**Kick-off: layer palletizer for filled food cans**

Canneries that buy from our dealers still stack filled steel cans by hand. We will build them a gantry palletizing machine that takes cans from the filling line, forms a whole layer, and stacks layers on a pallet. Volume is 200 machines a year.

**The work**
- Cans 40 to 160 mm high; layers 1,100 or 1,200 mm square, up to 200 kg each.
- Pallets are the same squares, 150 mm high; stacks reach 1,800 mm with the pallet.
- At least two layers a minute, even for the bottom layer, over two shifts.
- A layer in the air must stay held if power or air fails. Cans must not be dented.

**The site**
- The customer's line delivers cans at 1,100 mm above the floor.
- Room: 8 m long, 3.2 m wide with the controls, 3.6 m clear height.
- Complete machine no more than 3.5 t.
- Supply from the ceiling: 400 V three-phase, 4.6 kW connected, and air at 0.6 MPa.
- Indoors, with wet floors and wiped-down surfaces near the cans.
- A forklift collects full pallets at the end away from the line. The site fences the rest, but that opening is ours to protect. Safety functions to ISO 13849-1, PL d.

**Dealers**
Their fitters erect, level and service the machine with a forklift and hand tools. Wearing parts must be common industrial stock. People must be able to work safely under raised parts.

**Our shop**
We are steel fabricators with a small machine shop. The laser takes sheets up to 2.5 m long, and the mill has about 1 m of travel.

---

## What the layer demands

The gripping face must work from 190 mm (a 40 mm can on a bare pallet) to above 1,800 mm. It must also travel from the table to the pallet. I allow 185 to 2,010 mm of height and 2,235 mm of transfer.

The worst case for strength is the pick: 200 kg of cans plus the head, hanging out over the table. The worst case for time is the bottom layer.

## Reaching the table without hitting it

| Choice | Taken | Rejected, and why |
|---|---|---|
| Grip | Permanent magnets, withdrawn to release | Electromagnets drop the layer when power fails; suction leaks at rims and between round cans |
| Vertical motion | Whole rail frame rises between four posts | A rigid mast with 1.6 m of stroke above rails at 2.2 m needs 3.8 m; the hall has 3.6 m |
| Reach | Head cantilevered from its carriage | Rails running over the table would strike it, since the frame's underside descends to 305 mm |
| Balance | Partial counterweights | Balancing even the empty lift fully adds about 0.5 t and takes the machine to 3.6 t |

The head's centre is 1,240 mm ahead of the carriage's. Head and cans weigh about 492 kg, or 4.83 kN. At the torsion tube's face the two 80 × 150 × 3 arms see 4.83 kN × 1.01 m = 4.9 kN m. That is about 45 MPa in each, against 235 MPa yield. Each landing takes the load off again, so the fatigue life of their welds has to be worked out.

Each side of the carriage has two blocks close together in front and one on a tail, 550 mm behind their middle. The overhang lifts each tail block with 4.83 × 1.09 / 0.55 / 2 = 4.8 kN, so the tail is held down by its rail and not by weight.

## Lifting with 2.2 kW

Estimated masses, still to be weighed: lift frame 396 kg, carriage 127, head 292, counterweights 302. With 200 kg of cans the hoist lifts a net 713 kg, or 7.0 kN.

- Without counterweights it would need 10 kN × 0.255 m/s = 2.5 kW, hence a 3 kW motor, which breaks the 4.6 kW limit.
- The 2.2 kW gearmotor gives 680 N m. Through 19:32 teeth and a 142 mm sprocket radius that is 8.1 kN before chain losses, rated 7.8 kN.
- At the pick the front chains carry nearly everything, at most 5 kN each against 87 kN breaking load.
- The 30 N m motor brake holds 1,500 N m at the gearbox, where the load asks for 590 N m.

The front counterweights are 130 kg each and the rear ones 19 kg. A thick-walled tail tube (250 × 100 × 12) keeps the rear chains taut at the pick, by an estimated 330 N each. This is to be tested.

The hoist shafts are 1,916 mm long, too long for our mill. Their end sprockets are therefore cross-pinned, and a taper clamping set, good for 3,600 N m, holds each driven wheel. It sees about 1,000 N m.

## Moving the head across

A 750 W servo with a 25:1 reducer drives two AT10 belts over 25-tooth pulleys (39.8 mm pitch radius). It gives 2.39 N m × 25 / 0.0398 m = 1,500 N, rated 1,300 N after losses. Accelerating 619 kg at 1 m/s² takes 620 N plus rolling drag. The cross shaft is made in two halves, each short enough to mill its keyseats.

## Holding and letting go

Sixteen magnet bars sit 1 mm above a 1.5 mm stainless pan. Two 100 mm cylinders lift them 38 mm, with π/4 × (100² − 25²) × 0.6 = 4.4 kN each. Without air they stay down and keep the cans. Ribs between the bars hang on screwed stays and keep the pan flat.

The head floats 30 mm on four rods and trips a switch when it touches the cans. If the lift goes too low, two rests land on the bridge with the face 35 mm above the belt.

## Separating one layer from the next

Two belts with a dead plate between them form the layer. A bar comes down on the waiting cans over the dead plate while the second belt carries the layer on to its end stop. One long belt would keep pushing the following row under the head. Air at 0.04 MPa only raises the bar; it falls by its own 140 N, which should be gentle on cans and hands. Two sets of mounting holes, 50 mm apart, cover the range of can heights.

The head is 1,208 mm wide and passes between guides 1,220 mm apart. Drawn in for 1,100 layers, the guides lie under the head, so their tops are only 35 mm over the belt; at 65 mm they would keep it off all cans below 65 mm. The photo sensors look through 18 mm holes in the guides. The guides' pins sit 8 mm above their middle and so pass 3 mm over the posts' lower bolts.

## Pieces and how we make them

| Family | Material | Process | What it asks of the shape |
|---|---|---|---|
| Posts | S235, 3 mm | Laser, bend | 2,480 mm long to fit the laser, on a sawn boot |
| Beams, arms, head frame, guards | S235 tube | Saw, drill, weld | Square or mitred ends, vent holes |
| Brackets, shelves, tabs | S235 plate | Laser, weld | Wide holes where weldments meet |
| Rail pads | S235 flat | Saw, weld, grind, then drill | Ground only after welding |
| Table sides, beds, legs | 304 | Laser, bend, saw, weld | Sides split at the belt joint |
| Drums | 304 | Turn, press, weld | Hubs grooved for the belt guides |
| Sprockets | C45 | Turn, mill, harden | Hub on one side |
| Counterweights | S235 | Saw, drill | Plain blocks |
| Wearing strips, pads and sliders | POM, HDPE, NBR | Saw, drill | Plain rectangles from stock sheet and strip |
| Console | DC01 | Laser, bend, weld | Folded shell, lift-off doors |

At 200 a year, laser-cut, bent and sawn pieces need no dedicated tooling. The rail pads, up to 3,000 mm long, exceed the mill's travel; how to grind them flat is still to be settled. Stainless is used for the table, its guides and legs, and the head's pan and skirts; most other steel is painted. Motors, chains, rails, bearings, cylinders and switchgear are catalogue items that dealers can replace.

## Cables and air

A conduit hangs in a loop from the roof to the lift frame, and a cable carrier continues to the carriage. Table cables run in a tray along the legs. Emergency stops, final limits and a light curtain across the pallet opening all act on one safety relay. It removes drive torque, closes the brake and vents the air. The contacts of the gates in the site's fence join it at free terminals in the console; without them the machine doesn't start.

The lift's brackets pass 1,150 − 1,000 = 150 mm behind the side mesh. Openings of 70 mm would need 850 mm by ISO 13857. The mesh therefore has upright slots, 22 − 4 = 18 mm wide, for which 120 mm is enough.

## Building and servicing it

1. Anchor the posts. Fit rails and counterweights.
2. Bring in the lift frame, then the carriage and head.
3. Bolt on the top frame, shafts, gearmotor and chains. Level the frame at the chain anchors.
4. Fit the guards and pallet guides, build the table and bridge, then add the console, cables and air.

For work under the raised lift, a bar slides out beside each post, under the lift's bracket. Jockey sprockets tension the drive chains, and draw studs at the table's ends tension and train the conveyor belts.

## Check against the brief

| Target | Verdict |
|---|---|
| Two layers a minute, two shifts | To be tested. Bottom layer: 2 × (430 + 1,380) / 255 + 2 × 2,235 / 500 + 1 s for the magnets = 24 s, plus about 3 s of ramps; that leaves only 3 s for slow touchdowns |
| 1,800 mm stack | Met; the face reaches 2,010 mm |
| Cans 40 to 160 mm, 1,200 layers | To be tested at 40 mm: the float switch needs 4 mm, and only 5 mm is left before the rests meet the bridge, or before the lift ends its travel over a bare pallet. Pallets vary by more than the 1 mm between, so the switch must trip sooner and the lift's travel end lower. Tall cans pass the layer stop, whose upper holes allow 180 mm; whether 160 mm cans tip over the low guides is to be tested |
| Same cans, 1,100 layers | To be tested, at 40 and at 160 mm as above. On 40 mm cans the head is 40 − 35 = 5 mm over the drawn-in guides |
| 200 kg layer | Transfer drive met; arms met but for fatigue. Hoist not shown: starting 1,317 kg at 0.5 m/s² takes 7.0 + 0.7 = 7.7 kN of its 7.8, on estimated masses; weigh the lift and check the motor's short-time torque. Magnet grip to be tested |
| Held without power or air | Met in principle; grip to be tested |
| No dents | To be tested |
| Line height 1,100 mm | Met |
| Room 8 × 3.2 × 3.6 m | Met with the console's doors shut: about 7.1 × 2.8 × 3.2 m; open doors take the width to 3.5 m, so in a room of 3.2 m each must be lifted off when 30° open: 3.5 − 0.71 / 2 = 3.15 m. The 3.2 − 2.8 = 0.4 m before the console is too little for its operator; the buyer must say where he may stand |
| 3.5 t | Met on estimate: 2.75 t design figure, about 3.1 t when the pieces are added up; to be weighed |
| 4.6 kW | Met, with little to spare, only as the sum of rated powers: 2.2 + 3 × 0.75 + 0.12 kW of controls = 4.57 kW. The motors' losses come on top; if the buyer means input, the drives must be kept from running together |
| Pallet opening, PL d | Light curtain fitted; its stopping distance and PL d to be validated |
| Forklift collects pallets | Not shown: its lane is 1,420 mm wide and, under the raised lift's servo motor, which hangs 38 mm inside its edge, 1,520 + 440 = 1,960 mm high (2,130 mm under the frame itself); the truck's size has to be asked of the buyer |
| Power and air from the ceiling | Met, by two drop pipes |
| Wet floor, wiping near the cans | Met for the stainless table; paint on the bridge and the post feet to be tested; the belt motors' protection class is not yet set |
| Forklift and hand tools | To be tested |
| Stock wearing parts | **Missed in part**: the sprockets are our own pieces. They must become catalogue wheels that we only bore, key and drill (whether their hubs are large enough for the clamping sets is to be checked). Counterweight sliders, guide strips, the end stop's face, the head's wear pads and the layer stop's rubber are pieces that a fitter can saw and drill from stock strip and sheet |
| Work under raised parts | Only with the lift at its top. A 12 × 60 mm lock bar takes 5 kN at 0.13 m with about 90 MPa against 235 MPa yield, but not a 6 mm drop: even with 1 mm of give that is 1 + √(1 + 2 × 6 / 1) = 4.6 times as much. The lift must be lowered onto the bars before anyone goes under; this is to be tested |

Weak spots, all still open:
- The hoist has one brake and no catch for a broken chain. The lock bars protect only parked work. Each post needs a spring-applied catch that grips at any height if a chain breaks, the brake slips or power fails. Air must hold it open, as only 4.6 − 4.57 = 0.03 kW is left; its size and weight have to be worked out.
- The portal's front, the lift chains and the layer stop are open, and so are the 225 − 92 = 133 mm under the side guards and the 2,670 − 2,025 = 645 mm over them, where the lift's brackets rise to 2,330 mm within a hand's reach. The site's fence is essential, and the buyer has to confirm that it closes off all of these.
- Cans on the dead plate move only when pushed, so the bar's timing needs trials with small cans before release.

The model below has neither the posts' catches nor the catalogue sprockets. I won't release it without them.

design.py (build123d, millimetres) builds the pieces and their assembly, and ends with product, the parts list, where each made piece names the folder of its shop programs. Part 1 of 6:

FILE: design.py
"""Four-post magnetic layer palletizer for food cans. The cans travel along +x; x = 0 is the front face of the front posts."""
from contextlib import contextmanager
from math import atan2, cos, degrees, dist, pi, radians, sin, tan

from build123d import *


X, Y, Z = Vector(1, 0, 0), Vector(0, 1, 0), Vector(0, 0, 1)
NEAR, FAR = SIDES = (-1, 1)
CLEAR = {5: 5.5, 6: 6.6, 8: 9, 10: 11, 12: 13.5, 16: 17.5}  # ISO 273 medium
WIDE = {5: 6.5, 6: 7.5, 8: 10.5, 10: 12.5, 12: 14.5, 16: 19}  # where weldments and folded sheets meet
PLATE, LUG, TAB, CAP = 12, 10, 6, 3  # plate thicknesses
NUT_16, NUT_10, HEAD_10, NUT_PLATE, SHAFT_PLAY, FINE = 14.8, 8.4, 6.4, 8, 0.05, 1.5
WASHER = {8: (8.4, 16, 1.6), 10: (10.5, 20, 2), 12: (13, 24, 2.5), 16: (17, 30, 3)}  # ISO 7089: bore, outside, thickness
CLINCH = {5: (6.4, 8.7, 2), 6: (8.7, 11, 4)}  # self-clinching nuts: hole, body, height
RIVET_NUT, RIVET_GRIP = {5: (7, 12), 6: (9, 14), 8: (11, 16)}, 6  # hole, length
JACK_LUG, JACK_L, JACK_GAP = (30, 30), 20, 30  # for the screws that tension the toothed belts
PITCH = {5: 0.8, 6: 1, 8: 1.25, 10: 1.5, 12: 1.75, 16: 2, 22: 1.5, 32: 1.5, 40: 1.5, 63: 1.5}

# Hollow sections: width, height, wall
BASE_TUBE, TOP_TUBE, LIFT_TUBE = (200, 80, 3), (80, 150, 3), (100, 180, 3)
SQUARE_100, SQUARE_60, SQUARE_50, SQUARE_40 = (100, 100, 5), (60, 60, 2), (50, 50, 2), (40, 40, 2)
SHELF_TUBE, ARM_TUBE, BAR_TUBE, GUIDE_TUBE = (120, 60, 4), (80, 150, 3), (100, 60, 3), (40, 70, 3)
HEAD_TUBE, RIB_TUBE, BRIDGE_TUBE, STAND_TUBE = (40, 40, 3), (80, 40, 3), (40, 60, 3), (50, 100, 3)
TORSION_TUBE, TAIL_TUBE, STOP_TUBE = (200, 120, 4), (250, 100, 12), (100, 60, 2)
TIE_CHANNEL, STOP_CHANNEL, STOP_ANGLE, TROUGH_ANGLE = (120, 50, 5), (140, 60, 6), (50, 50, 5), (90, 50, 4)
# Flat bars: width, height. Round tubes: diameter, wall
RAIL_PAD, TRACK_PAD, ROD_PAD, CURB, BRACE, TRAY_ARM, MULLION = (50, 12), (100, 12), (50, 20), (6, 50), (30, 10), (30, 6), (40, 5)
GUIDE_BAR, GUIDE_STRIP, GUIDE_POST, STOP_FACE, STOP_RUBBER, WEAR_PAD = (6, 30), (12, 30), (30, 30), (20, 75), (80, 25), (70, 45)
WEIGHT_TUBE, SOCKET, SHAFT_SPACER, DRUM, SPACER, AIR_PIPE, POWER_PIPE = (20, 2), (29, 4), (63, 6), (120, 3), (25, 7), (34, 2), (42, 2)

# Portal
POST_L, POST_W, POST_WALL, POST_LIP = 350, 250, 3, 40
POST_X = (0, 2850)
OUTER_Y = 1150
INNER_Y, POST_Y = OUTER_Y - POST_W, OUTER_Y - POST_W / 2
PORTAL_L, BAY = POST_X[1] + POST_L, POST_X[1] - POST_L
TOP_Z, OVERHANG, POST_H = 2820, 180, 2480
ROOF_Z = TOP_Z - TOP_TUBE[1]
POST_Z = ROOF_Z - 2 * PLATE - POST_H
COVER_T, ROOF_T = 1.5, 1
COVER_SCREWS = [(x, 40 + 400 * k) for x in (-151, 151) for k in range(7)]
TOP_BOLTS = [(x, y) for x in (-118, 85) for y in (-90, 20)]
ANCHORS = [(x, y) for x in (-125, 125) for y in (-153, 153)]
TIE_Y = 872
CROSS_X = (390, 1265, 1545, 2600, 3160)
SHELF_X, SHELF_Y = -205, 690
BEAM_Y = OUTER_Y - TOP_TUBE[0]
GUARD_Z, TAB_Y, TAB_Z = (225, 2025), 1080, (330, 1125, 1920)
GUARD_L, GUARD_H = BAY - 2 * TAB, GUARD_Z[1] - GUARD_Z[0]
MESH_PITCH, MESH_WIRE = (22, 190), 4  # upright slots of 18, which need 120 to the lift's brackets and have 150
SENSOR_Y, SENSOR_Z = 995, (296, 2106, 2246)  # lower final limit, reference and slow-down
TOP_LIMIT_Z, CURTAIN_Z = 2345, (220, 2080)  # upper final limit; light curtain across the pallet opening
LOOP_AT, LOOP_END, LOOP_D, LOOP_GLAND = (465, -1010), (680, -920, 1700), 34, 40  # the conduit to the lift frame hangs between these
TOP_DUCT_X, TOP_DUCT_HOLES = (100, 1500, 2900), (-60, CROSS_X[0], *CROSS_X[2:4])
ROOF_DRAINS = [(2240, -235), (2400, -235)]
PALLET_Y, PALLET_X, PALLET_ARM_X, PALLET_BOLT_Y = 610, (430, 2900), (830, 1390, 1950, 2510), 1050
FLARE, FLARE_X, FLARE_ANGLE, FLARE_R = 100, 1530, 15, 200  # each guide steps out: a lead-in for the pallet, and a lane of 1420 for the truck
BASE_TOP = PLATE + BASE_TUBE[1]

# Hoist. Chains to ISO 606: pitch, roller, inner width, plate height, plate thickness, pin
CHAIN_20A, CHAIN_16B = (31.75, 19.05, 19, 30, 4, 9.5), (25.4, 15.88, 17, 21, 3.5, 8.3)
LIFT_TEETH, WHEEL_TEETH, PINION_TEETH = 28, 32, 19
FLANK_ANGLE, SEAT_PLAY = 25, 0.2
SHAFT_D, SHAFT_X, SHAFT_Z, SHAFT_HALF = 50, -20, 3030, 958
CHAIN_Y, BEARING_Y, DRIVE_Y = 950, 790, (175, 230)
PILLOW_H, PILLOW_FOOT, PILLOW_BOLTS, PILLAR_D = 110, 22, 159, 60
PILLAR_H = SHAFT_Z - PILLOW_H - TOP_Z
KEY_30, KEY_30_LONG = (8, 7, 40, 4), (8, 7, 70, 4)  # DIN 6885: width, height, length, depth in the shaft
BUTT_KEY = 32  # from where the two transfer shafts meet
CROSS_PIN, CROSS_PIN_AT = (16, 90), 39  # through the hub of a lift sprocket, from its toothed face
# Sprockets: tooth width, hub diameter, length, bore, and a keyway's width and floor from the axis
LIFT_HUB, WHEEL_HUB, PINION_HUB = (18, 96, 60, 50), (15, 130, 64, 80), (15, 80, 54, 40, 12, 23.3)
CAP_CIRCLE, CAP_SCREWS = 76, (30, 210)
HOIST_X, HOIST_Y, HOIST_H = SHAFT_X + POST_X[1] / 2, 45, 140
HOIST_Z = TOP_Z + PLATE + HOIST_H
HOIST_BOLTS = [(x, y) for x in (-85, 85) for y in (-88, 88)]
# A jockey sprocket on the slack run of each drive chain; its slot takes up two links
JOCKEY_TEETH, JOCKEY_BORE, JOCKEY_STANDOFF, UPRIGHT_W, UPRIGHT_FOOT = 12, 28, 25, 60, (68, 120)
JOCKEY_X, JOCKEY_Z, JOCKEY_SLOTS = (CROSS_X[0], CROSS_X[3]), (2894, 3156), ((2885, 3040), (3030, 3170))
LIFT_R = CHAIN_20A[0] / 2 / sin(pi / LIFT_TEETH)
CHAIN_X, DROP_X = SHAFT_X - LIFT_R, SHAFT_X + LIFT_R
STRAND_LINKS, EYE_D, EYE_H, EYE_PIN, EYE_SCREW = 34, 26, 58, 45.7, 10
# At the pick the front chains carry nearly all, so the front weights are the heavy ones; each weighs less than its chain then carries
WEIGHT, WEIGHT_H, REAR_WEIGHT_H, WEIGHT_TOP, WEIGHT_OFFSET, SOCKET_H = (220, 110), 685, 100, 1207, 15, 30
WEIGHT_GUIDES, WEIGHT_BOLTS = [(-40, 90), (40, 90)], (-70, 70)
LIFT_RANGE = [-1385, 440]  # the head's face from 185 to 2010, for stacks under 2000

# Size 30 profile rails. Each pad is welded to its post or beam, straightened, ground flat, and only then drilled; its seat stays bare
RAIL_W, RAIL_H, RAIL_SEAT, RAIL_PITCH, BLOCK_H = 28, 26, 14, 80, 45
BLOCK_HOLES = [(a, b) for a in (-20, 20) for b in (-20, 20)]
LIFT_RAIL_Y, LIFT_RAIL_Z, LIFT_RAIL_L, LIFT_PAD_L, RAIL_END = 938, 180, 2200, 2380, 20
BLOCK_Z = (-49, 49)
BRACKET_SCREWS = [(z + a, b) for z in BLOCK_Z for a, b in BLOCK_HOLES]
LIFT_RAIL_HOLES = range(RAIL_END, LIFT_RAIL_L, RAIL_PITCH)
TRACK_L = 3000
TRACK_HOLES = range(RAIL_END, TRACK_L, RAIL_PITCH)

# Lift frame and transfer drive
LIFT_X, LIFT_L, LIFT_Y, LIFT_Z = -200, 3000, 820, 1690
LIFT_TOP, LIFT_IN, LIFT_OUT = LIFT_Z + LIFT_TUBE[1], LIFT_Y - LIFT_TUBE[0] / 2, LIFT_Y + LIFT_TUBE[0] / 2
LIFT_CROSS_X, LIFT_TAIL_X = 1950, 2420  # the heavy tail tube keeps the rear chains taut while a full layer hangs over the table
BRACKET_Z, BRACKET_H, BRACKET_OUT = 1793, 194, 1000
BRACKET_FACE = -RAIL_PAD[1] - BLOCK_H - LUG
BRACKET_L, BRACKET_IN = BRACKET_FACE - LIFT_X, LIFT_OUT + PLATE
BRACKET_BOLTS = [(x, z) for x in (28, 100) for z in (-50, 50)]
BUFFER_H, BUFFER_X, BUFFER_Y, BUFFER_Z = 40, -95, 995, 255
TOP_STOP_Z, TOP_STOP_H, TOP_STOP_BOLTS = 2385, 150, (35, 115)  # its buffer is met 15 over the top of the range, with 35 of rail left
# For work under the raised lift, a bar slides out under each bracket: length, height; its guides on the post
LOCK_BAR, LOCK_BAR_Z, LOCK_BAR_STROKE, LOCK_BAR_STOP, LOCK_GUIDE_X, LOCK_GUIDE = (310, 60), 2100, 120, 151, (20, 162), (19, -60, 42)
SADDLE_Z = LIFT_TOP + TRACK_PAD[1] + BLOCK_H
PULLEY_TEETH, PULLEY_D, PULLEY_W, BELT_PITCH, BELT_W, BELT_T = 25, 78, 44, 10, 32, 3
PULLEY_X, IDLER_X, BELT_Y, PULLEY_Z = 2690, -130, 635, SADDLE_Z - BELT_T - PULLEY_D / 2
AXLE_D, AXLE_SEAT, SMALL_SHAFT = 35, 20, 30
DRIVE_FACE = LIFT_IN - PLATE
AXLE_L, IDLER_FOOT, IDLER_BOLTS = DRIVE_FACE - PLATE - BELT_Y - PULLEY_W / 2, (132, 56), [(-42, 0), (42, 0)]
TRACK_STOP, TONGUE_L, OVERRUN = (50, 40), 150, 5
REDUCER_W, REDUCER_L, SERVO_L, SERVO_SOCKETS = 92, 200, 165, (95, 143)  # a short servo, which clears the pallet guide at the first layer
REDUCER_BOLTS = [(x, z) for x in (-70, 70) for z in (-35, 35)]
GEAR_WHEEL = (96, 50, 28)  # on the hollow shaft of a reducer: diameter, place, width
FLANGE_T, FLANGE_BOLTS = 12, [(50, -20), (50, 20), (79, 0)]  # UCFB206
TROUGH_X, BEAM_DUCT_X, BEAM_DUCT_SCREWS = (100, 2480), (820, 2430), (900, 1625, 2350)
TRANSFER_RANGE = [-1555, 680]

# Carriage
CARRIAGE_X, CARRIAGE_L, TORSION_X, ARM_END = 1630, 480, 1500, 1610
BLOCK_X, TAIL_L, TAIL_H = (-200, -100, 400), 200, (90, 40)  # two blocks carry the overhung head and one on a tail holds it down
CHEEK_Y, CHEEK_TOP, ARM_Y = 776, 2180, 300
ARM_TOP = 2105
NOSE_X, NOSE_HALF, REST_Y = 170, 850, 680
ARM_X, ARM_Z, ARM_LOW = NOSE_X + BAR_TUBE[0] / 2, ARM_TOP - ARM_TUBE[1] / 2, ARM_TOP - ARM_TUBE[1]
CLAMP_X, CLAMP_BOLTS = 130, [(x, y) for x in (-50, 50) for y in (-24, 24)]
SADDLE_SCREWS, SEAT_BAR, SEAT_X, JUNCTION_Y, REST_PAD = (-110, 110), (50, 50), 1445, -590, 4
CARRIER_X, CARRIER_Y, CARRIER_Z, CARRIER_R, CARRIER_H = 1800, -715, 2010, 160, 30
# The head floats on four rods, each in two ball bushings; a rod's foot finds its own place before its bolts are tightened
HANGER_X, HANGER_FOOT_L, HANGER_BOLTS, SLEEVE, BUSH_PAD = (280, 620), 120, (-42, 42), (42, 8), 66
FLOAT, FLAG_AT, FLAG_POST, FLAG_TOP, FLOAT_SWITCH_Z = 30, (780, -196), (20, 135), 1968, 1985  # the flag is set to trip at 4 of float

# Magnetic head
HEAD_X, HEAD_L, HEAD_W, HEAD_Z, SKIRT_H, PAN_T, SKIRT_T = 390, 1200, 1208, 1570, 180, 1.5, 2  # it dips between the guides, inside the end stop
HEAD_FRAME_Z = HEAD_Z + SKIRT_H
DECK_Z, DECK_X, DECK_W, BUSH_Y = HEAD_FRAME_Z + HEAD_TUBE[1], (-390, 390), 160, 430
CURB_L, CURB_SCREWS, CORNER_Y, CORNER_Z = 1110, (-500, -200, 200, 500), HEAD_W / 2 - 18, (20, 90, 160)
END_SCREWS = [(y, z) for y in CURB_SCREWS[1:3] for z in (CORNER_Z[1], SKIRT_H - CURB[1] / 2)]
MAGNET_PLATE, MAGNET_PLATE_T, MAGNET, MAGNET_PITCH, MAGNETS = (1174, 1190), 4, (1170, 50, 12), 75, 16
MAGNET_Z = HEAD_Z + PAN_T + 1
# Ribs between the magnets, hung from the decks on screwed stays, keep the pan flat
PAN_RIB, PAN_RIB_Y, STAY_X, STAY_L = (20, 10), [k * MAGNET_PITCH for k in (-5, -2, 2, 5)], 330, 245
STAYS = [(s * STAY_X, y) for s in SIDES for y in PAN_RIB_Y]
RIB_Z = MAGNET_Z + MAGNET[2] + MAGNET_PLATE_T
ROD_D, ROD_L, ROD_ENDS, STOP_ROD_L = 25, 245, (18, 30), 310
TOMMY = (8.5, 14)  # the hole by which a rod is tightened
HOUSING_D, HOUSING_H, BUSH_D, BUSH_L, LONG_BUSH_L = 90, 84, 40, 59, 112
BUSH_FLANGE, BUSH_SEAT, BUSH_SCREWS = 8, 2.9, [(a, b) for a in (-18, 18) for b in (-18, 18)]  # LMK25
HANGER_Z = DECK_Z + 2 * ROD_PAD[1]
HANGER_L = ARM_TOP + LUG + BUSH_FLANGE - HANGER_Z
HOUSING_BOLTS = [(0, -32), (0, 32), (-32, 0), (32, 0)]
CYLINDER_BOLTS = [(a, b) for a in (-44.5, 44.5) for b in (-44.5, 44.5)]  # ISO 21287, bore 100
VALVE_SCREWS, HEAD_VALVE_Y = (-32, 32), 190
RELEASE, RELEASE_L = 38, 105
PISTON_THREAD, PISTON_GAP, THIN_NUT = 28, 11, 8  # the piston rods are screwed in or out to set the magnets 1 over the pan
RELEASE_REACH = RIB_Z + RIB_TUBE[1] + ROD_PAD[1] + PISTON_GAP - DECK_Z - PLATE

# Table
TABLE_X, JOINT_X, TABLE_Y, TABLE_Z, SIDE_T, SIDE_FLANGE = (-3800, -300), -1855, 700, (930, 1110), 3, 40
BELT_Z, BAND_T, BAND_W, BED_T, BED_W = 1100, 4, 1300, 1.5, 1240
DRUM_Z = BELT_Z - BAND_T - DRUM[0] / 2
HUB_Y, HUB_NOSE, HUB_TIGHT = (614, 626, 656, 686), 50, 0.04  # a drum's hub: inner face, seam, outer face, end of its nose
V_GUIDE, V_GROOVE, V_Y = (10, 6, 6), (12, 8), 640  # a K10 guide under each edge of a belt (base, tip, height) runs in the hubs' grooves
FEED_X, LAYER_X = (-3720, -1950), (-1760, -520)  # tail drum, drive drum
FEED_BEARERS, LAYER_BEARERS = (-3555, -3230, -2785, -2140), (-1570, -1150, -690)
BED_RIB, BED_RIB_Y = (3, 30), range(-575, 576, 230)
BEARER_Z, BEARER_BOLTS = BELT_Z - BAND_T - BED_T - SQUARE_40[1] / 2, (-40, 40)
WEB_Y, FLANGE_Y = TABLE_Y - SIDE_T, TABLE_Y - SIDE_FLANGE / 2
# A belt is tensioned and trained by two draw studs, with their nuts outside the table's end
TAKE_UP, TAKE_UP_X, TAKE_UP_DROP, DRAW_DROP, DRAW_GRIP, DRAW_STUDS, PLUG = (80, 30), (35, 95), 8, 37, 18, (180, 320), (60, 20)
DEAD_Z = BELT_Z - 0.5 - CAP  # the dead plate lies a little under the belts, so that no rim catches
SPLICE_BOLTS = [(x, -70) for x in (-150, -40, 40, 150)]
LEG_X, LEG_Y, LEG_FOOT, LEG_KNEE = (-3440, -2380, -1440, -370), 780, 95, 950
KNEE_RUN = LEG_Y - TABLE_Y - TAB
LEG_IN, LEG_PLATE_Z = LEG_Y - SQUARE_60[0] / 2, LEG_KNEE + KNEE_RUN
LEG_BOLTS = [(x, z) for x in (-46, 46) for z in (-52, 52)]
RUNG_Z, STRUT_Z, STRUT_ANGLE = 200, 785, 10
BRACE_AT, BRACE_L, BRACE_ANGLE, SPACER_L, TORQUE_ARM = (-2825, 970), 540, 35, 40, 250
WORM_W, WORM_OFFSET, WORM_Y = 130, 90, TABLE_Y + SPACER_L + TAB
TRAY_X, TRAY_Y, TRAY_Z, TRAY_W, TRAY_H, TRAY_WIRE = (-3640, -1360), -695, 480, 100, 110, 6
GUIDE_Y, GUIDE_Z, GUIDE_X, GUIDE_POST_X, GUIDE_PIN = 610, 1120, (-3780, -580), (-3650, -3090, -2290, -1485, -850), (12, 120)
GUIDE_PIN_Z, GUIDE_POST_H, STRIPS, STRIP_SCREWS = GUIDE_Z + 8, 38, 4, (200, 600)  # the pins pass 3 over the posts' lower bolts
FISH_X, FISH_SCREW, FISH_T = -2560, 42, 5
STRIP_L = (GUIDE_X[1] - GUIDE_X[0]) / STRIPS
EYES = [(-2950, NEAR), (-740, FAR), (-1725, FAR)]  # cans coming, first row near the end stop, last row standing
EYE_Z, EYE_PLUG, EYE_HOLE = 10, 38, 18  # they look through holes in the guides, at the lowest can
END_STOP_X, END_STOP_SCREWS = -560, (-500, 0, 500)
END_STOP_BOLT = END_STOP_X + STOP_FACE[0] + 28

# Bridge and layer stop
BRIDGE_X, BRIDGE_HALF, BRIDGE_KNEE, BRIDGE_Z, BRIDGE_SLOPE, WEB_Z = -1275, 855, 1445, 1576, 40, 1390
BRIDGE_RUN = (BRIDGE_Z - BRIDGE_KNEE) / tan(radians(BRIDGE_SLOPE))
BRIDGE_IN, BRIDGE_BOLTS = TABLE_Y - BRIDGE_TUBE[0], (-50, 50)
STOP_X, STOP_TOP, STOP_BAR_Z, STOP_HALF, STOP_ROD_Y, STOP_STROKE, STOP_VALVE_Y = -1870, 1480, 1260, 600, 360, 100, 510
STOP_BOLTS, STOP_BOLT_Z, STOP_STEP, STOP_CYLINDER_L = (-48, 48), 1442, 50, 195  # in the lower holes for cans of 35 to 130, in the upper for 85 to 180
STOP_REACH = STOP_BAR_Z + STOP_TUBE[1] + ROD_PAD[1] - STOP_TOP
WEAR_AT, WEAR_BOLTS = (-1325, 1430), [(x, z) for x in (-42, 42) for z in (-20, 20)]
BOX_AT, BOX_SCREWS = (-1680, 1506), (-55, 55)
HEAD_EYE_AT, SPARE_AT, SPARE_SCREWS = (-655, 1490), (-1540, 1586), (-20, 20)

# Console
CONSOLE_X, CONSOLE_W, CONSOLE_BACK, CONSOLE_D, CONSOLE_Z, CONSOLE_H, CONSOLE_T, DESK_ANGLE = -777, 1424, -1265, 333, 235, 1098, 2, 22
CONSOLE_FRONT = CONSOLE_BACK - CONSOLE_D
DOOR_W, DOOR_H, DOOR_D, DOOR_T, DOOR_Y, DOOR_Z = 709, 1086, 16, 1.5, -1622, 783
HINGE_X, HINGE_Y, HINGE_Z, HINGE_SCREW = CONSOLE_W / 2 - 9, DOOR_Y + 8, (540, 1170), 23.5
DOOR_X, LOCK_X, LOCK_Z = CONSOLE_W / 2 - 1 - DOOR_W / 2, 70, 765
CAM_DEPTH = CONSOLE_FRONT + MULLION[1] - DOOR_Y
CAM_T, CAM_RAMP = 4, (20, 24, 20)  # a bent wing draws the door onto its seals: bend line, length, angle
LENS_Z, LENS_H = (150, 205, 260), 45
VENT_Y, VENT_Z, VENT_CUT = -1497, (378, 1105), 125
AIR_Y, AIR_Z, AIR_SCREWS = -1425, 660, [(-40, 50), (40, 50)]
Y_PIECE_AT, KEY_AT = (-1545, -1585, 515), (-490, -1626, 990)
STAND_X, STAND_Y = CONSOLE_W / 2 - 30, CONSOLE_D / 2 - 30
FLOOR_SCREWS, GLANDS = (-550, 0, 550), [(-600, 32), (-480, 63), (560, 63)]
SCREEN_AT, SCREEN_CUT, LAMP_AT, LAMP_SCREWS, STOP_AT = (185, 205), (212, 147), (550, 295), (-32, 32), (280, 75)
WHITE_BUTTONS, SELECTORS = [(-295, 235), (-380, 160), (-205, 160), (-295, 75)], [(0, 75), (0, 160), (0, 235)]
START_AT, RESET_AT, BUTTON_HOLE = (90, 75), (185, 75), 22.5  # IEC 60947-5-1
BUTTONS = [*WHITE_BUTTONS, *SELECTORS, START_AT, RESET_AT, STOP_AT]
ISOLATOR_AT, ISOLATOR_PEG, RESISTOR_AT, RESISTOR_SCREW = (-1450, 900), 22, (-330, 900), 145  # on the right side and outside on the back
# Foam strips, width and thickness, which the doors' rims squeeze by a third
SIDE_SEAL, MIDDLE_SEAL, TOP_SEAL, SILL_SEAL, LIP = (14, 12), (36, 11), (25, 9), (24, 6), 28
KEEPER, KEEPER_L, KEEPER_AT, KEEPER_PLUG = (10, 20), 21, (17, 39), 5  # plug-welded 3 over a hinge's tab, so that only an open door lifts off
EARTH_BOSS, DUMP_AT, DUMP_SCREW = (16, 12), (-1380, 630), 70
PIPES_Y, PIPES_TOP, AIR_PIPE_AT, POWER_PIPE_AT = -1150, 2775, (-1566, 830), (-1460, 280)
# The back plate and all on it, from its middle
PANEL, PANEL_Z, BEARER, PANEL_BOLT = (1320, 980), 790, (30, 12), (645, 455)
PANEL_Y = CONSOLE_BACK - 2 * CONSOLE_T - BEARER[1]
PANEL_BOLTS = [(a * PANEL_BOLT[0], b * PANEL_BOLT[1]) for a in SIDES for b in SIDES]
DIN_Z, DUCT_Z, ROW_SCREWS = (370, -370), (240, -230), (-560, 60, 560)
DRIVES_AT = {"Hoist drive": [(-470, 125)], "Servo drive": [(-130, 95)], "Belt inverter": [(200, 85), (380, 85)]}  # x, half the screw spacing
CLIPPED_AT = {"Distribution block": (0, [-520]), "Circuit breaker": (0, range(-440, -200, 56)), "Contactor": (0, [-130, -80]), "Power supply": (0, [0]),
              "Safety relay": (0, [110]), "PLC": (0, [260]), "Terminal strip": (1, [-400, -170, 400])}  # rail, x
EARTH_AT = (-620, -300)
PANEL_NUTS = [EARTH_AT, *[(x, z) for x in ROW_SCREWS for z in (*DIN_Z, *DUCT_Z)], *[(x, s * h) for row in DRIVES_AT.values() for x, h in row for s in SIDES]]


# Sections and features that many pieces share

def along(at, way, x=None):
    """A place whose z points that way."""
    return Plane(origin=at, x_dir=x, z_dir=way).location


def slab(x0, x1, y0, y1, z0, z1, mode=Mode.ADD):
    with Locations(((x0 + x1) / 2, (y0 + y1) / 2, (z0 + z1) / 2)):
        Box(abs(x1 - x0), abs(y1 - y0), abs(z1 - z0), mode=mode)


def boss(d, points, way, length, mode=Mode.ADD):
    with Locations(*[along(p, way) for p in points]):
        Cylinder(d / 2, length, align=(Align.CENTER, Align.CENTER, Align.MIN), mode=mode)


def drill(d, points, way, depth):
    boss(d, points, way, depth, Mode.SUBTRACT)


def pierce(d, points):
    with Locations(*points):
        Circle(d / 2, mode=Mode.SUBTRACT)


def oblong(x0, x1, y0, y1, r=3, mode=Mode.ADD):
    with Locations(((x0 + x1) / 2, (y0 + y1) / 2)):
        RectangleRounded(abs(x1 - x0), abs(y1 - y0), r, mode=mode)


def outline(points, plane=Plane.XY):
    with BuildSketch(plane) as s:
        with BuildLine():
            Polyline(*points, close=True)
        make_face()
    return s.sketch


def rounded(w, h, r, plane=Plane.XY):
    with BuildSketch(plane) as s:
        RectangleRounded(w, h, r)
    return s.sketch


def hexagon(flats, plane=Plane.XY):
    with BuildSketch(plane) as s:
        RegularPolygon(flats / 2, 6, major_radius=False)
    return s.sketch


def box_section(size, plane=Plane.YZ):
    w, h, wall = size
    with BuildSketch(plane) as s:
        RectangleRounded(w, h, 2 * wall)
        RectangleRounded(w - 2 * wall, h - 2 * wall, wall, mode=Mode.SUBTRACT)
    return s.sketch


def flat_section(size, plane=Plane.YZ):
    with BuildSketch(plane) as s:
        Rectangle(*size)
    return s.sketch


def tube_section(size, plane=Plane.XY):
    with BuildSketch(plane) as s:
        Circle(size[0] / 2)
        Circle(size[0] / 2 - size[1], mode=Mode.SUBTRACT)
    return s.sketch


def channel_section(size):
    w, h, t = size[0] / 2, *size[1:]
    return outline([(-w, 0), (w, 0), (w, h), (w - t, h), (w - t, t), (t - w, t), (t - w, h), (-w, h)], Plane.YZ)


def angle_section(size):
    w, h, t = size
    return outline([(0, 0), (w, 0), (w, t), (t, t), (t, h), (0, h)], Plane.YZ)


def folded(points, t, plane):
    """A sheet's section along its middle line, bent to an inside radius of one thickness."""
    with BuildSketch(plane) as s:
        with BuildLine() as line:
            FilletPolyline(*points, radius=1.5 * t)
        trace(line.line, t)
    return s.sketch


def turned(points):
    """Half a section (radius, z), to revolve about z."""
    return outline(points, Plane.XZ)


def tray(w, h, depth, t, ends=(-1, 1)):
    """A sheet on z = 0 with both sides and those ends folded up, and relieved corners."""
    a, b, relief = w / 2 - t / 2, h / 2 - t / 2, 2 * t + 0.5
    extrude(folded([(-a, depth), (-a, t / 2), (a, t / 2), (a, depth)], t, Plane.XZ), h / 2 - relief, both=True)
    for e in ends:
        extrude(folded([(0, t / 2), (e * b, t / 2), (e * b, depth)], t, Plane.YZ), w / 2 - relief, both=True)


def key_outline(key, plane):
    with BuildSketch(plane) as s:
        SlotOverall(key[2], key[0], rotation=90)
    return s.sketch


def keyseats(d, key, places):
    for z in places:
        extrude(key_outline(key, Plane((d / 2 - key[3], 0, z), Y, X)), key[3], mode=Mode.SUBTRACT)


def polar(r, angle, centre=(0, 0)):
    return centre[0] + r * cos(radians(angle)), centre[1] + r * sin(radians(angle))


def pitch_radius(chain, teeth):
    return chain[0] / 2 / sin(pi / teeth)


def tip_radius(chain, teeth):
    return round(pitch_radius(chain, teeth) + 0.43 * chain[1])


# Portal

def make_foot_plate():
    with BuildPart() as p:
        with BuildSketch():
            RectangleRounded(POST_L + 20, POST_W + 110, 10)
            oblong(-POST_L / 2 - SHELF_TUBE[0] - 8, 0, BUFFER_Y - POST_Y - 38, BUFFER_Y - POST_Y + 38, 10)
            oblong(15, 150, -100, 100, 20, Mode.SUBTRACT)  # lets the post drain
            pierce(WIDE[16], ANCHORS)
            pierce(10, [(0, TIE_Y - POST_Y)])
            pierce(10, [(DROP_X - POST_L / 2, CHAIN_Y - POST_Y)])
        extrude(amount=PLATE / 2, both=True)
    return p.part


def make_post_boot():
    # The post is longer than the laser's table, so it stands on a sawn boot
    with BuildPart() as p:
        extrude(box_section((POST_L, POST_W, POST_WALL), Plane.XY), POST_Z - PLATE)
    return p.part


def make_post():
    a, b, lip = (POST_L - POST_WALL) / 2, (POST_W - POST_WALL) / 2, POST_L / 2 - POST_LIP
    with BuildPart() as p:
        extrude(folded([(-lip, b), (-a, b), (-a, -b), (a, -b), (a, b), (lip, b)], POST_WALL, Plane.XY), POST_H, dir=Z)
        drill(CLINCH[6][0], [(x, POST_W / 2, z) for x, z in COVER_SCREWS], -Y, POST_WALL)
        drill(CLINCH[6][0], [(-POST_L / 2, TAB_Y - POST_Y, z - POST_Z) for z in TAB_Z], X, POST_L)
    return p.part


def make_switch_post():
    post = make_post()
    with BuildPart() as p:
        add(post)
        drill(CLINCH[5][0], [(POST_L / 2, SENSOR_Y - POST_Y, z + k - POST_Z) for z in SENSOR_Z for k in VALVE_SCREWS], -X, POST_WALL)
    return p.part


def make_rear_post():
    post = make_post()
    with BuildPart() as p:
        add(post)
        drill(CLINCH[5][0], [(-POST_L / 2, SENSOR_Y - POST_Y, TOP_LIMIT_Z + k - POST_Z) for k in VALVE_SCREWS], X, POST_WALL)
        drill(CLINCH[5][0], [(-POST_L / 2, LIFT_RAIL_Y - POST_Y, z - POST_Z) for z in CURTAIN_Z], X, POST_L)
    return p.part


def light_curtain(s):
    """The half on side s; its window is in the flank that faces the other half."""
    length = CURTAIN_Z[1] - CURTAIN_Z[0]
    with BuildPart() as p:
        slab(-10, length + 10, -15, 15, 0, 4)
        extrude(rounded(30, 34, 4, Plane((15, 0, 17), Y, X)), length - 30)
        slab(30, length - 30, s * 14, s * 15, 11, 27, Mode.SUBTRACT)
        with BuildSketch(), Locations((0, 0), (length, 0)):
            SlotCenterToCenter(6, CLEAR[5])
        extrude(amount=4, mode=Mode.SUBTRACT)
    return p.part


def make_light_curtain_sender():
    return light_curtain(NEAR)


def make_light_curtain_receiver():
    return light_curtain(FAR)


def make_post_cover():
    with BuildPart() as p:
        with BuildSketch():
            oblong(8 - POST_L / 2, POST_L / 2 - 8, 4, POST_H - 4)
            pierce(WIDE[6], COVER_SCREWS)
        extrude(amount=COVER_T)
    return p.part


def post_top(bolt_hole, guides=()):
    x, y = DROP_X - POST_L / 2, CHAIN_Y - POST_Y
    with BuildSketch() as s:
        RectangleRounded(POST_L, POST_W, 2 * POST_WALL)
        oblong(x - 30, x + 30, y - 30, y + 30, 8, Mode.SUBTRACT)
        pierce(bolt_hole, TOP_BOLTS)
        for a, b in guides:
            pierce(WEIGHT_TUBE[0] + 0.5, [(x + a, y + b)])
    return s.sketch


def make_post_head():
    with BuildPart() as p:
        extrude(post_top(WIDE[12], WEIGHT_GUIDES), PLATE / 2, both=True)
    return p.part


def make_top_pad():
    with BuildPart() as p:
        extrude(post_top(12), PLATE / 2, both=True)
    return p.part


def make_lift_rail_pad():
    with BuildPart() as p:
        extrude(flat_section(RAIL_PAD), LIFT_PAD_L)
        drill(8, [(x, 0, RAIL_PAD[1] / 2) for x in LIFT_RAIL_HOLES], -Z, RAIL_PAD[1])
        drill(10, [(TOP_STOP_Z + PLATE + z - LIFT_RAIL_Z, 0, RAIL_PAD[1] / 2) for z in TOP_STOP_BOLTS], -Z, RAIL_PAD[1])
    return p.part


def make_top_stop():
    w, _, wall = SHELF_TUBE
    with BuildPart() as p:
        extrude(box_section(SHELF_TUBE, Plane.XY), TOP_STOP_H)
        drill(CLEAR[10], [(w / 2, 0, z) for z in TOP_STOP_BOLTS], -X, wall)
        drill(30, [(-w / 2, 0, z) for z in TOP_STOP_BOLTS], X, wall)  # way in for bolt and socket
    return p.part


def make_lock_bar():
    length, h = LOCK_BAR
    with BuildPart() as p:
        with BuildSketch():
            oblong(0, length, -h / 2, h / 2, 8)
            pierce(28, [(length - 30, 0)])  # for a finger and a padlock
        extrude(amount=PLATE / 2, both=True)
        drill(6, [(LOCK_BAR_STOP, -h / 2, 0)], Y, 17)
    return p.part


def make_lock_bar_guide():
    (depth, low, high), h, play = LOCK_GUIDE, LOCK_BAR[1], 0.6
    with BuildPart() as p:
        extrude(outline([(0, low), (depth, low), (depth, high), (0, high), (0, h / 2 + play), (PLATE + play, h / 2 + play), (PLATE + play, -h / 2), (0, -h / 2)]), PLATE / 2, both=True)
        drill(6, [(PLATE / 2 + 1, high, 0)], -Y, high - h / 2)
    return p.part


def make_front_buffer_stand():
    return mitred(SHELF_TUBE, BUFFER_Z - 2 * PLATE)


def make_rear_buffer_stand():
    return mitred(SHELF_TUBE, BUFFER_Z - PLATE - BASE_TOP)


def make_buffer_seat():
    with BuildPart() as p:
        extrude(rounded(*SHELF_TUBE[:2], 8), PLATE)
        drill(10, [(BUFFER_X + SHELF_TUBE[0] / 2, 0)], Z, PLATE)
    return p.part


def make_guide_socket():
    with BuildPart() as p:
        extrude(tube_section(SOCKET), SOCKET_H)
        drill(6, [(0, SOCKET[0] / 2, SOCKET_H - 12)], -Y, SOCKET[0] / 2)
    return p.part


def make_weight_guide_tube():
    with BuildPart() as p:
        extrude(tube_section(WEIGHT_TUBE), ROOF_Z - 2 * PLATE - 4)
    return p.part


def make_base_beam():
    with BuildPart() as p:
        extrude(box_section(BASE_TUBE), BAY)
        drill(RIVET_NUT[8][0], [(x - POST_L, 0, BASE_TUBE[1] / 2) for x in PALLET_ARM_X], -Z, BASE_TUBE[2])
    return p.part


def make_base_tie():
    with BuildPart() as p:
        extrude(channel_section(TIE_CHANNEL), INNER_Y - 8, both=True)
        drill(CLEAR[10], [(s * TIE_Y, 0, 0) for s in SIDES], Z, TIE_CHANNEL[2])
    return p.part


def make_top_beam():
    with BuildPart() as p:
        extrude(box_section(TOP_TUBE, Plane.YZ.offset(CAP - OVERHANG)), PORTAL_L + OVERHANG - 2 * CAP)
        drill(RIVET_NUT[6][0], [(x, 0, TOP_TUBE[1] / 2) for x in TOP_DUCT_X], -Z, TOP_TUBE[2])
    return p.part


def tube_cap(size):
    with BuildPart() as p:
        extrude(rounded(size[0], size[1], 2 * size[2]), CAP)
    return p.part


def make_top_beam_cap():
    return tube_cap(TOP_TUBE)


def make_cross_beam():
    with BuildPart() as p:
        extrude(box_section(TOP_TUBE), BEAM_Y, both=True)
        drill(CLEAR[6], [(BEAM_Y / 2, 0, TOP_TUBE[1] / 2)], -Z, TOP_TUBE[2])  # vent
    return p.part


def make_corner_shelf():
    y = CHAIN_Y - BEARING_Y
    with BuildPart() as p:
        with BuildSketch():
            oblong(SHELF_X, POST_L, SHELF_Y - BEARING_Y, BEAM_Y - BEARING_Y, 12)
            oblong(SHELF_X - 20, CHAIN_X + 35, y - 40, 300, 10, Mode.SUBTRACT)
            oblong(DROP_X - 30, DROP_X + 30, y - 30, y + 30, 8, Mode.SUBTRACT)
            pierce(WIDE[16], [(SHAFT_X + k * PILLOW_BOLTS / 2, 0) for k in SIDES])
        extrude(amount=PLATE / 2, both=True)
    return p.part


def make_shelf_gusset():
    h = TOP_TUBE[1] - PLATE
    with BuildPart() as p:
        extrude(outline([(0, 0), (POST_L, 0), (POST_L, h), (SHELF_X + 15, h), (SHELF_X + 15, h - 25)]), PLATE / 2, both=True)
    return p.part


def make_shelf_web():
    with BuildPart() as p:
        Box(BEAM_Y - SHELF_Y - 60 - PLATE / 2, TOP_TUBE[1] - PLATE, PLATE)
    return p.part


def shelf_tube(start, end):
    bolts = [k * PILLOW_BOLTS / 2 for k in SIDES]
    with BuildPart() as p:
        extrude(box_section(SHELF_TUBE, Plane.YZ.offset(start)), end - start)
        drill(WIDE[16], [(x, 0, SHELF_TUBE[1] / 2) for x in bolts], -Z, SHELF_TUBE[2])
        drill(40, [(x, 0, -SHELF_TUBE[1] / 2) for x in bolts], Z, SHELF_TUBE[2])  # way in for bolt and socket
    return p.part


def make_middle_shelf():
    return shelf_tube(-OVERHANG - SHAFT_X, POST_L - PLATE - SHAFT_X)


def make_rear_shelf():
    x = POST_X[1] + SHAFT_X
    return shelf_tube(CROSS_X[3] + TOP_TUBE[0] / 2 - x, CROSS_X[4] - TOP_TUBE[0] / 2 - x)


def make_shelf_pad():
    with BuildPart() as p:
        with BuildSketch():
            RectangleRounded(PILLOW_BOLTS + 80, SHELF_TUBE[0] - 4 * SHELF_TUBE[2], 8)
            pierce(WIDE[16], [(k * PILLOW_BOLTS / 2, 0) for k in SIDES])
        extrude(amount=PLATE)
    return p.part


def make_shelf_doubler():
    # Spreads the drive chain's pull over the cross beam's wall
    with BuildPart() as p:
        extrude(rounded(260, TOP_TUBE[1] - 4 * TOP_TUBE[2], 8), PLATE)
    return p.part


def make_shelf_cap():
    return tube_cap(SHELF_TUBE)


def make_roof_sheet():
    with BuildPart() as p:
        extrude(rounded(CROSS_X[3] - CROSS_X[2] - 2, 2 * BEAM_Y + 50, 3), ROOF_T)
        drill(40, [(x - (CROSS_X[2] + CROSS_X[3]) / 2, y) for x, y in ROOF_DRAINS], Z, ROOF_T)
    return p.part


def make_front_roof_sheet():
    with BuildPart() as p:
        extrude(rounded(CROSS_X[2] - CROSS_X[0] - 2, 2 * BEAM_Y + 50, 3), ROOF_T)
        drill(LOOP_GLAND + 0.5, [(LOOP_AT[0] - (CROSS_X[0] + CROSS_X[2]) / 2, LOOP_AT[1])], Z, ROOF_T)
    return p.part


def make_rear_roof_sheet():
    x = POST_X[1] + SHAFT_X
    with BuildPart() as p:
        with BuildSketch():
            oblong(CROSS_X[3] + 1 - x, CROSS_X[4] - x, -BEARING_Y + 30, BEARING_Y - 30)
            pierce(60, [(k * PILLOW_BOLTS / 2, 0) for k in SIDES])
        extrude(amount=ROOF_T)
    return p.part


def make_hoist_plate():
    with BuildPart() as p:
        with BuildSketch():
            oblong(CROSS_X[1] - 20 - HOIST_X, CROSS_X[2] + 20 - HOIST_X, -120, 120, 10)
            pierce(12, HOIST_BOLTS)
        extrude(amount=PLATE)
    return p.part


# Guards and pallet guides

def make_guard_rail():
    return mitred(SQUARE_40, GUARD_L - SQUARE_40[1], -45, 45, vent=True)


def make_guard_stile():
    return mitred(SQUARE_40, GUARD_H - SQUARE_40[1], -45, 45)


def make_guard_mullion():
    return mitred(SQUARE_40, GUARD_H - 2 * SQUARE_40[1], vent=True)


def make_guard_transom():
    return mitred(SQUARE_40, (GUARD_L - 3 * SQUARE_40[1]) / 2, vent=True)


def mitred(size, length, start=0, end=0, vent=False):
    """A tube along x, that long on its middle line; a positive angle leans the top of the cut toward +x."""
    h = size[1]
    with BuildPart() as p:
        extrude(box_section(size, Plane.YZ.offset(-h)), length + 2 * h)
        split(bisect_by=Plane((0, 0, 0), z_dir=X.rotate(Axis.Y, start)), keep=Keep.TOP)
        split(bisect_by=Plane((length, 0, 0), z_dir=X.rotate(Axis.Y, end)), keep=Keep.BOTTOM)
        if vent:
            drill(4.5, [(80, 0, -h / 2)], Z, size[2])
    return p.part


def make_guard_tab():
    with BuildPart() as p:
        with BuildSketch():
            oblong(-25, OUTER_Y - TAB_Y - 10, -25, 25)
            pierce(WIDE[6], [(0, 0)])
        extrude(amount=TAB)
    return p.part


def make_guard_mesh():
    # Its wires are drawn square
    (a, b), w, h = MESH_PITCH, GUARD_L - 50, GUARD_H - 50
    opening = Wire.make_rect(a - MESH_WIRE, b - MESH_WIRE)
    grid = Face(Wire.make_rect(w, h), GridLocations(a, b, int(w // a), int(h // b)) * opening)
    with BuildPart() as p:
        extrude(grid, MESH_WIRE, dir=Z, clean=False)
    return p.part


def pallet_guide_path():
    start = FLARE_X - PALLET_X[0]
    return [(0, 0), (start, 0), (start + FLARE / tan(radians(FLARE_ANGLE)), FLARE), (PALLET_X[1] - PALLET_X[0], FLARE)]


def pallet_guide(s):
    """Flared toward +y; the near one is turned over."""
    with BuildPart() as p:
        with BuildLine() as line:
            FilletPolyline(*pallet_guide_path(), radius=FLARE_R)
        sweep(box_section(GUIDE_TUBE), line.wire())
        drill(RIVET_NUT[8][0], [(x - PALLET_X[0], FLARE * (x > FLARE_X), s * GUIDE_TUBE[1] / 2) for x in PALLET_ARM_X], -s * Z, GUIDE_TUBE[2])
    return p.part


def make_near_pallet_guide():
    return pallet_guide(NEAR)


def make_far_pallet_guide():
    return pallet_guide(FAR)


def make_pallet_stop():
    # Sets a pallet of 1200 under the head at the end of the transfer
    return mitred(GUIDE_TUBE, 60)


def guide_arm(lane):
    span = PALLET_BOLT_Y - lane - GUIDE_TUBE[0] / 2
    with BuildPart() as p:
        with BuildSketch():
            oblong(-18, span + 75, -20, 20, 8)
            pierce(WIDE[8], [(0, 0)])
            with Locations((span + 25, 0)):
                SlotCenterToCenter(50, CLEAR[8], mode=Mode.SUBTRACT)  # for pallets of 1200 and 1100
        extrude(amount=TAB)
    return p.part


def make_pallet_guide_arm():
    return guide_arm(PALLET_Y)


def make_short_guide_arm():
    return guide_arm(PALLET_Y + FLARE)


# Hoist

def pillar_profile():
    r = PILLAR_D / 2
    return [(0, 0), (r - 1, 0), (r, 1), (r, PILLAR_H - 1), (r - 1, PILLAR_H), (0, PILLAR_H)]


def make_bearing_pillar():
    with BuildPart() as p:
        revolve(turned(pillar_profile()), Axis.Z)
        drill(16, [(0, 0, 0)], Z, 34)
        drill(16, [(0, 0, PILLAR_H)], -Z, 34)
    return p.part


def make_pillow_block():
    with BuildPart() as p:
        with BuildSketch():
            Circle(58)
            Polygon((0, -58), (0, 58), (PILLOW_FOOT - PILLOW_H, 52), (PILLOW_FOOT - PILLOW_H, -52), align=None)
        extrude(amount=19, both=True)
        extrude(rounded(206, 70, 14, Plane.YZ.offset(-PILLOW_H)), PILLOW_FOOT)
        slab(PILLOW_FOOT - PILLOW_H, -48, -8, 8, -30, 30)
        boss(9, [(57, 0, 0)], X, 14)  # grease nipple
        drill(70, [(0, 0, -19)], Z, 38)
        with BuildSketch(Plane.YZ.offset(-PILLOW_H)), GridLocations(PILLOW_BOLTS, 0, 2, 1):
            SlotOverall(22, 20)
        extrude(amount=PILLOW_FOOT, mode=Mode.SUBTRACT)
    return p.part


def make_pillow_block_ring():
    with BuildPart() as p:
        extrude(tube_section((70, 10), Plane.XY.offset(-19)), 52)
        drill(8, [(35, 0, 26)], -X, 12)
    return p.part


def make_hoist_shaft():
    # It is longer than the mill's travel, so cross pins and a clamping set take the place of keys
    with BuildPart() as p:
        Cylinder((SHAFT_D - SHAFT_PLAY) / 2, 2 * SHAFT_HALF)
        for s in SIDES:
            drill(CROSS_PIN[0], [(SHAFT_D / 2, 0, s * (CHAIN_Y + LIFT_HUB[0] / 2 - CROSS_PIN_AT))], -X, SHAFT_D)
            drill(12, [(0, 0, s * SHAFT_HALF)], -s * Z, 24)
    return p.part


def make_cross_pin():
    with BuildPart() as p:
        extrude(tube_section((CROSS_PIN[0], 3)), CROSS_PIN[1] / 2, both=True)
    return p.part


def make_clamping_set():
    length, d = WHEEL_HUB[2:]
    with BuildPart() as p:
        extrude(tube_section((d, (d - SHAFT_D + SHAFT_PLAY) / 2)), length)
        boss(13, [(*polar((d + SHAFT_D) / 4, 45 * k), length) for k in range(8)], Z, 8)
    return p.part


def parallel_key(key):
    with BuildPart() as p:
        extrude(key_outline(key, Plane.YZ.offset(-key[3])), key[1])
    return p.part


def make_key_8x7x40():
    return parallel_key(KEY_30)


def make_key_8x7x70():
    return parallel_key(KEY_30_LONG)


def sprocket_profile(chain, teeth, hub):
    width, hub_r, length, bore_r, tip = hub[0], hub[1] / 2, hub[2], hub[3] / 2, tip_radius(chain, teeth)
    return [(bore_r + 1, 0), (tip - 2, 0), (tip, 2), (tip, width - 2), (tip - 2, width), (hub_r + 1, width), (hub_r, width + 1), (hub_r, length - 1), (hub_r - 1, length),
            (bore_r + 1, length), (bore_r, length - 1), (bore_r, 1)]


def tooth_gap(chain, teeth):
    """The gap on +x: mouth, start of the roller's seat, root, end of the seat, mouth."""
    centre, seat = (pitch_radius(chain, teeth), 0), chain[1] / 2 + SEAT_PLAY
    a, b = polar(seat, -90 - FLANK_ANGLE, centre), polar(seat, 90 + FLANK_ANGLE, centre)
    return [polar(0.75 * chain[1], -FLANK_ANGLE, a), a, polar(seat, 180, centre), b, polar(0.75 * chain[1], FLANK_ANGLE, b)]


def tooth_gaps(chain, teeth):
    gap = tooth_gap(chain, teeth)
    with BuildSketch() as one:
        with BuildLine():
            ThreePointArc(*gap[1:4])
            Polyline(gap[3], gap[4], gap[0], gap[1])
        make_face()
    with BuildSketch() as s, PolarLocations(0, teeth):
        add(one.sketch)
    return s.sketch


def sprocket(chain, teeth, hub):
    with BuildPart() as p:
        revolve(turned(sprocket_profile(chain, teeth, hub)), Axis.Z)
        extrude(tooth_gaps(chain, teeth), hub[0], dir=Z, mode=Mode.SUBTRACT)
    return p.part


def make_jockey_sprocket():
    r = tip_radius(CHAIN_16B, JOCKEY_TEETH)
    with BuildPart() as p:
        extrude(tube_section((2 * r, r - JOCKEY_BORE / 2)), WHEEL_HUB[0] / 2, both=True)
        extrude(tooth_gaps(CHAIN_16B, JOCKEY_TEETH), WHEEL_HUB[0] / 2, both=True, mode=Mode.SUBTRACT)
    return p.part


def make_jockey_bearing():
    with BuildPart() as p:
        extrude(tube_section((JOCKEY_BORE, (JOCKEY_BORE - 16.2) / 2)), JOCKEY_STANDOFF, both=True)
    return p.part


def jockey_upright(low, high):
    with BuildPart() as p:
        with BuildSketch(), Locations((0, -TOP_Z - LUG)):
            with Locations((0, (TOP_Z + LUG + high + 30) / 2)):
                RectangleRounded(UPRIGHT_W, high + 30 - TOP_Z - LUG, 3)
            with Locations((0, (low + high) / 2)):
                SlotCenterToCenter(high - low, CLEAR[16], rotation=90, mode=Mode.SUBTRACT)
        extrude(amount=PLATE / 2, both=True)
    return p.part


def make_front_jockey_upright():
    return jockey_upright(*JOCKEY_SLOTS[0])


def make_rear_jockey_upright():
    return jockey_upright(*JOCKEY_SLOTS[1])


def make_jockey_foot():
    with BuildPart() as p:
        extrude(rounded(*UPRIGHT_FOOT, 6), LUG)
    return p.part


def make_lift_sprocket():
    wheel = sprocket(CHAIN_20A, LIFT_TEETH, LIFT_HUB)
    with BuildPart() as p:
        add(wheel)
        drill(8, [polar(CAP_CIRCLE / 2, -a) for a in CAP_SCREWS], Z, 16)
        drill(CROSS_PIN[0], [(LIFT_HUB[1] / 2, 0, CROSS_PIN_AT)], -X, LIFT_HUB[1])
    return p.part


def make_shaft_sprocket():
    return sprocket(CHAIN_16B, WHEEL_TEETH, WHEEL_HUB)


def make_motor_sprocket():
    wheel, (_, d, length, _, key, floor) = sprocket(CHAIN_16B, PINION_TEETH, PINION_HUB), PINION_HUB
    with BuildPart() as p:
        add(wheel)
        slab(0, floor, -key / 2, key / 2, 0, length, Mode.SUBTRACT)
        drill(8, [(d / 2, 0, length - 15)], -X, d / 2 - floor)
    return p.part


def make_shaft_spacer():
    with BuildPart() as p:
        extrude(tube_section(SHAFT_SPACER), CHAIN_Y + LIFT_HUB[0] / 2 - LIFT_HUB[2] - BEARING_Y - 19)
    return p.part


def make_shaft_end_cap():
    with BuildPart() as p:
        with BuildSketch():
            Circle(62)
            pierce(CLEAR[12], [(0, 0)])
            pierce(CLEAR[8], [polar(CAP_CIRCLE / 2, a) for a in CAP_SCREWS])
        extrude(amount=LUG)
    return p.part


def link_plate(chain, length, height):
    r, waist = height / 2, height * 0.36
    a, b = polar(r, 70), polar(r, 110, (length, 0))
    with BuildPart() as p:
        with BuildSketch():
            with BuildLine():
                ThreePointArc(a, (-r, 0), (a[0], -a[1]))
                ThreePointArc((a[0], -a[1]), (length / 2, -waist), (b[0], -b[1]))
                ThreePointArc((b[0], -b[1]), (length + r, 0), b)
                ThreePointArc(b, (length / 2, waist), a)
            make_face()
        extrude(amount=chain[4] / 2, both=True)
    return p.part


def roller_chain(chain, pins, bare=0):
    """Links from pin to pin in the xy plane, an outer one first; the first bare pins have no roller."""
    _, roller, inner, height, t, pin_d = chain
    plates = []
    for k, (a, b) in enumerate(zip(pins, pins[1:])):
        plate = link_plate(chain, dist(a, b), height if k % 2 else 0.87 * height)
        z, turn = inner / 2 + t * (0.5 if k % 2 else 1.5), degrees(atan2(b[1] - a[1], b[0] - a[0]))
        plates += [Pos(*a, s * z) * Rot(Z=turn) * plate for s in SIDES]
    pins = list(dict.fromkeys(pins))
    with BuildPart() as p:
        with Locations(*pins[bare:]):
            Cylinder(roller / 2, inner)
        with Locations(*pins):
            Cylinder(pin_d / 2, inner + 5 * t)
        add(plates)
    return p.part


def make_lift_chain():
    # Only the links from the lift frame up to the sprocket are drawn and weighed; the whole chain has 12.7 kg, and its rest stands under "cables"
    return roller_chain(CHAIN_20A, [(k * CHAIN_20A[0], 0) for k in range(-STRAND_LINKS, 2)], bare=1)

def drive_chain(k):
    """The front (0) or rear (1) chain: x is up, y runs from the pinion to the wheel. The jockey lifts the front one's lower run and presses down the rear one's upper run."""
    small, large, jockey = (pitch_radius(CHAIN_16B, teeth) for teeth in (PINION_TEETH, WHEEL_TEETH, JOCKEY_TEETH))
    far, nip = (SHAFT_Z - HOIST_Z, POST_X[1] / 2), (JOCKEY_Z[k] - SIDES[k] * jockey - HOIST_Z, abs(JOCKEY_X[k] - HOIST_X))
    wheel = [polar(large, 360 * (n - k) / WHEEL_TEETH, far) for n in range(WHEEL_TEETH // 2 + 2)]
    pinion = [polar(small, 360 * n / PINION_TEETH) for n in range(PINION_TEETH // 2, PINION_TEETH + 1)]
    seated, pins = [*wheel, *pinion, nip] if k else [*wheel, nip, *pinion], []
    for a, b in zip(seated, seated[1:] + seated[:1]):
        link = CHAIN_16B[0] / dist(a, b)
        free = round(1 / link) - 2
        shares = [0, *[link + (1 - 2 * link) * n / free for n in range(free + 1)]]
        pins += [(a[0] + (b[0] - a[0]) * f, a[1] + (b[1] - a[1]) * f) for f in shares]
    return roller_chain(CHAIN_16B, pins + pins[:1])


def make_front_drive_chain():
    return drive_chain(0)


def make_rear_drive_chain():
    return drive_chain(1)


def eye_profile():
    r = EYE_D / 2
    return [(0, 0), (r - 0.5, 0), (r, 0.5), (r, EYE_H - 2), (r - 2, EYE_H), (0, EYE_H)]


def make_chain_anchor():
    with BuildPart() as p:
        revolve(turned(eye_profile()), Axis.Z)
        drill(16, [(0, 0, 0)], Z, 30)
        drill(9.6, [(0, -EYE_D / 2, EYE_PIN)], Y, EYE_D)
        drill(6, [(-EYE_D / 2, 0, EYE_SCREW)], X, EYE_D / 2)
    return p.part


def counterweight(h):
    with BuildPart() as p:
        extrude(flat_section(WEIGHT, Plane.XY), -h)
        drill(16, [(0, -WEIGHT_OFFSET, 0)], -Z, 32)
        drill(8, [(x, -WEIGHT_OFFSET, 0) for x in WEIGHT_BOLTS], -Z, 18)
        drill(8, [(x, -WEIGHT_OFFSET, -h) for x in WEIGHT_BOLTS], Z, 18)
    return p.part


def make_counterweight():
    return counterweight(WEIGHT_H)


def make_rear_counterweight():
    return counterweight(REAR_WEIGHT_H)


def make_weight_slider():
    with BuildPart() as p:
        with BuildSketch():
            oblong(-90, 90, -40, 118)
            pierce(WEIGHT_TUBE[0] + 0.6, WEIGHT_GUIDES)
            pierce(CLEAR[8], [(x, 0) for x in WEIGHT_BOLTS])
            pierce(56, [(0, 0)])
        extrude(amount=LUG)
    return p.part


def finned(d, fins, plane):
    with BuildSketch(plane) as s:
        Circle(d / 2 - 12)
        with PolarLocations(d / 2 - 8, fins):
            Rectangle(16, 4)
    return s.sketch


def make_hoist_gearmotor():
    with BuildPart() as p:
        extrude(rounded(220, 210, 12), 24)
        extrude(rounded(250, 220, 45, Plane((25, 0, 125), X, -Y)), 70, both=True)
        boss(200, [(150, 0, HOIST_H)], X, 30)
        extrude(finned(196, 24, Plane((180, 0, HOIST_H), Y, X)), 250)
        boss(198, [(430, 0, HOIST_H)], X, 170)  # brake and fan
        boss(70, [(600, 0, HOIST_H)], X, 60)  # encoder
        extrude(rounded(130, 115, 10, Plane((270, 0, HOIST_H + 70))), 85)
        drill(WIDE[12], HOIST_BOLTS, Z, 24)
        drill(PINION_HUB[3], [(0, -50, HOIST_H)], Y, 120)
    return p.part


def make_hoist_output_shaft():
    with BuildPart() as p:
        boss(PINION_HUB[3], [(0, 0, -50)], Z, 248)
        chamfer(p.edges().sort_by(Axis.Z)[-1], 1)
        slab(15, 23, -6, 6, 82, 194)
    return p.part


def profile_rail(length, holes):
    w = RAIL_W / 2
    half = [(w, 0), (w, 8), (w - 4, 12), (w - 4, 16), (w, 20), (w, RAIL_H - 2), (w - 2, RAIL_H)]
    with BuildPart() as p:
        extrude(outline([*half, *[(-y, z) for y, z in half[::-1]]], Plane.YZ), length, dir=X)
        for x in holes:
            drill(9, [(x, 0, 0)], Z, RAIL_H)
            drill(14, [(x, 0, RAIL_SEAT)], Z, RAIL_H)
    return p.part


def make_lift_rail():
    return profile_rail(LIFT_RAIL_L, LIFT_RAIL_HOLES)


def make_transfer_rail():
    return profile_rail(TRACK_L, TRACK_HOLES)


def make_lift_block():
    rail = Pos(-60, 0, 0) * profile_rail(120, [])
    with BuildPart() as p:
        slab(-35, 35, -30, 30, 6, BLOCK_H)
        slab(-48.5, 48.5, -29, 29, 6, BLOCK_H - 1)
        add(rail, mode=Mode.SUBTRACT)
        drill(8, [(a, b, BLOCK_H) for a, b in BLOCK_HOLES], -Z, 12)
    return p.part


def make_transfer_block():
    return make_lift_block()


def make_buffer():
    with BuildPart() as p:
        revolve(turned([(0, -11), (5, -11), (5, 0), (25, 0), (25, BUFFER_H - 6), (19, BUFFER_H), (0, BUFFER_H)]), Axis.Z)
    return p.part


def make_proximity_switch():
    with BuildPart() as p:
        extrude(rounded(80, 30, 4), 4)
        extrude(rounded(32, 30, 4), 50)
        boss(12, [(0, 15, 24)], Y, 20)
        drill(CLEAR[5], [(k, 0) for k in VALVE_SCREWS], Z, 4)
    return p.part


def make_final_limit_switch():
    return make_proximity_switch()
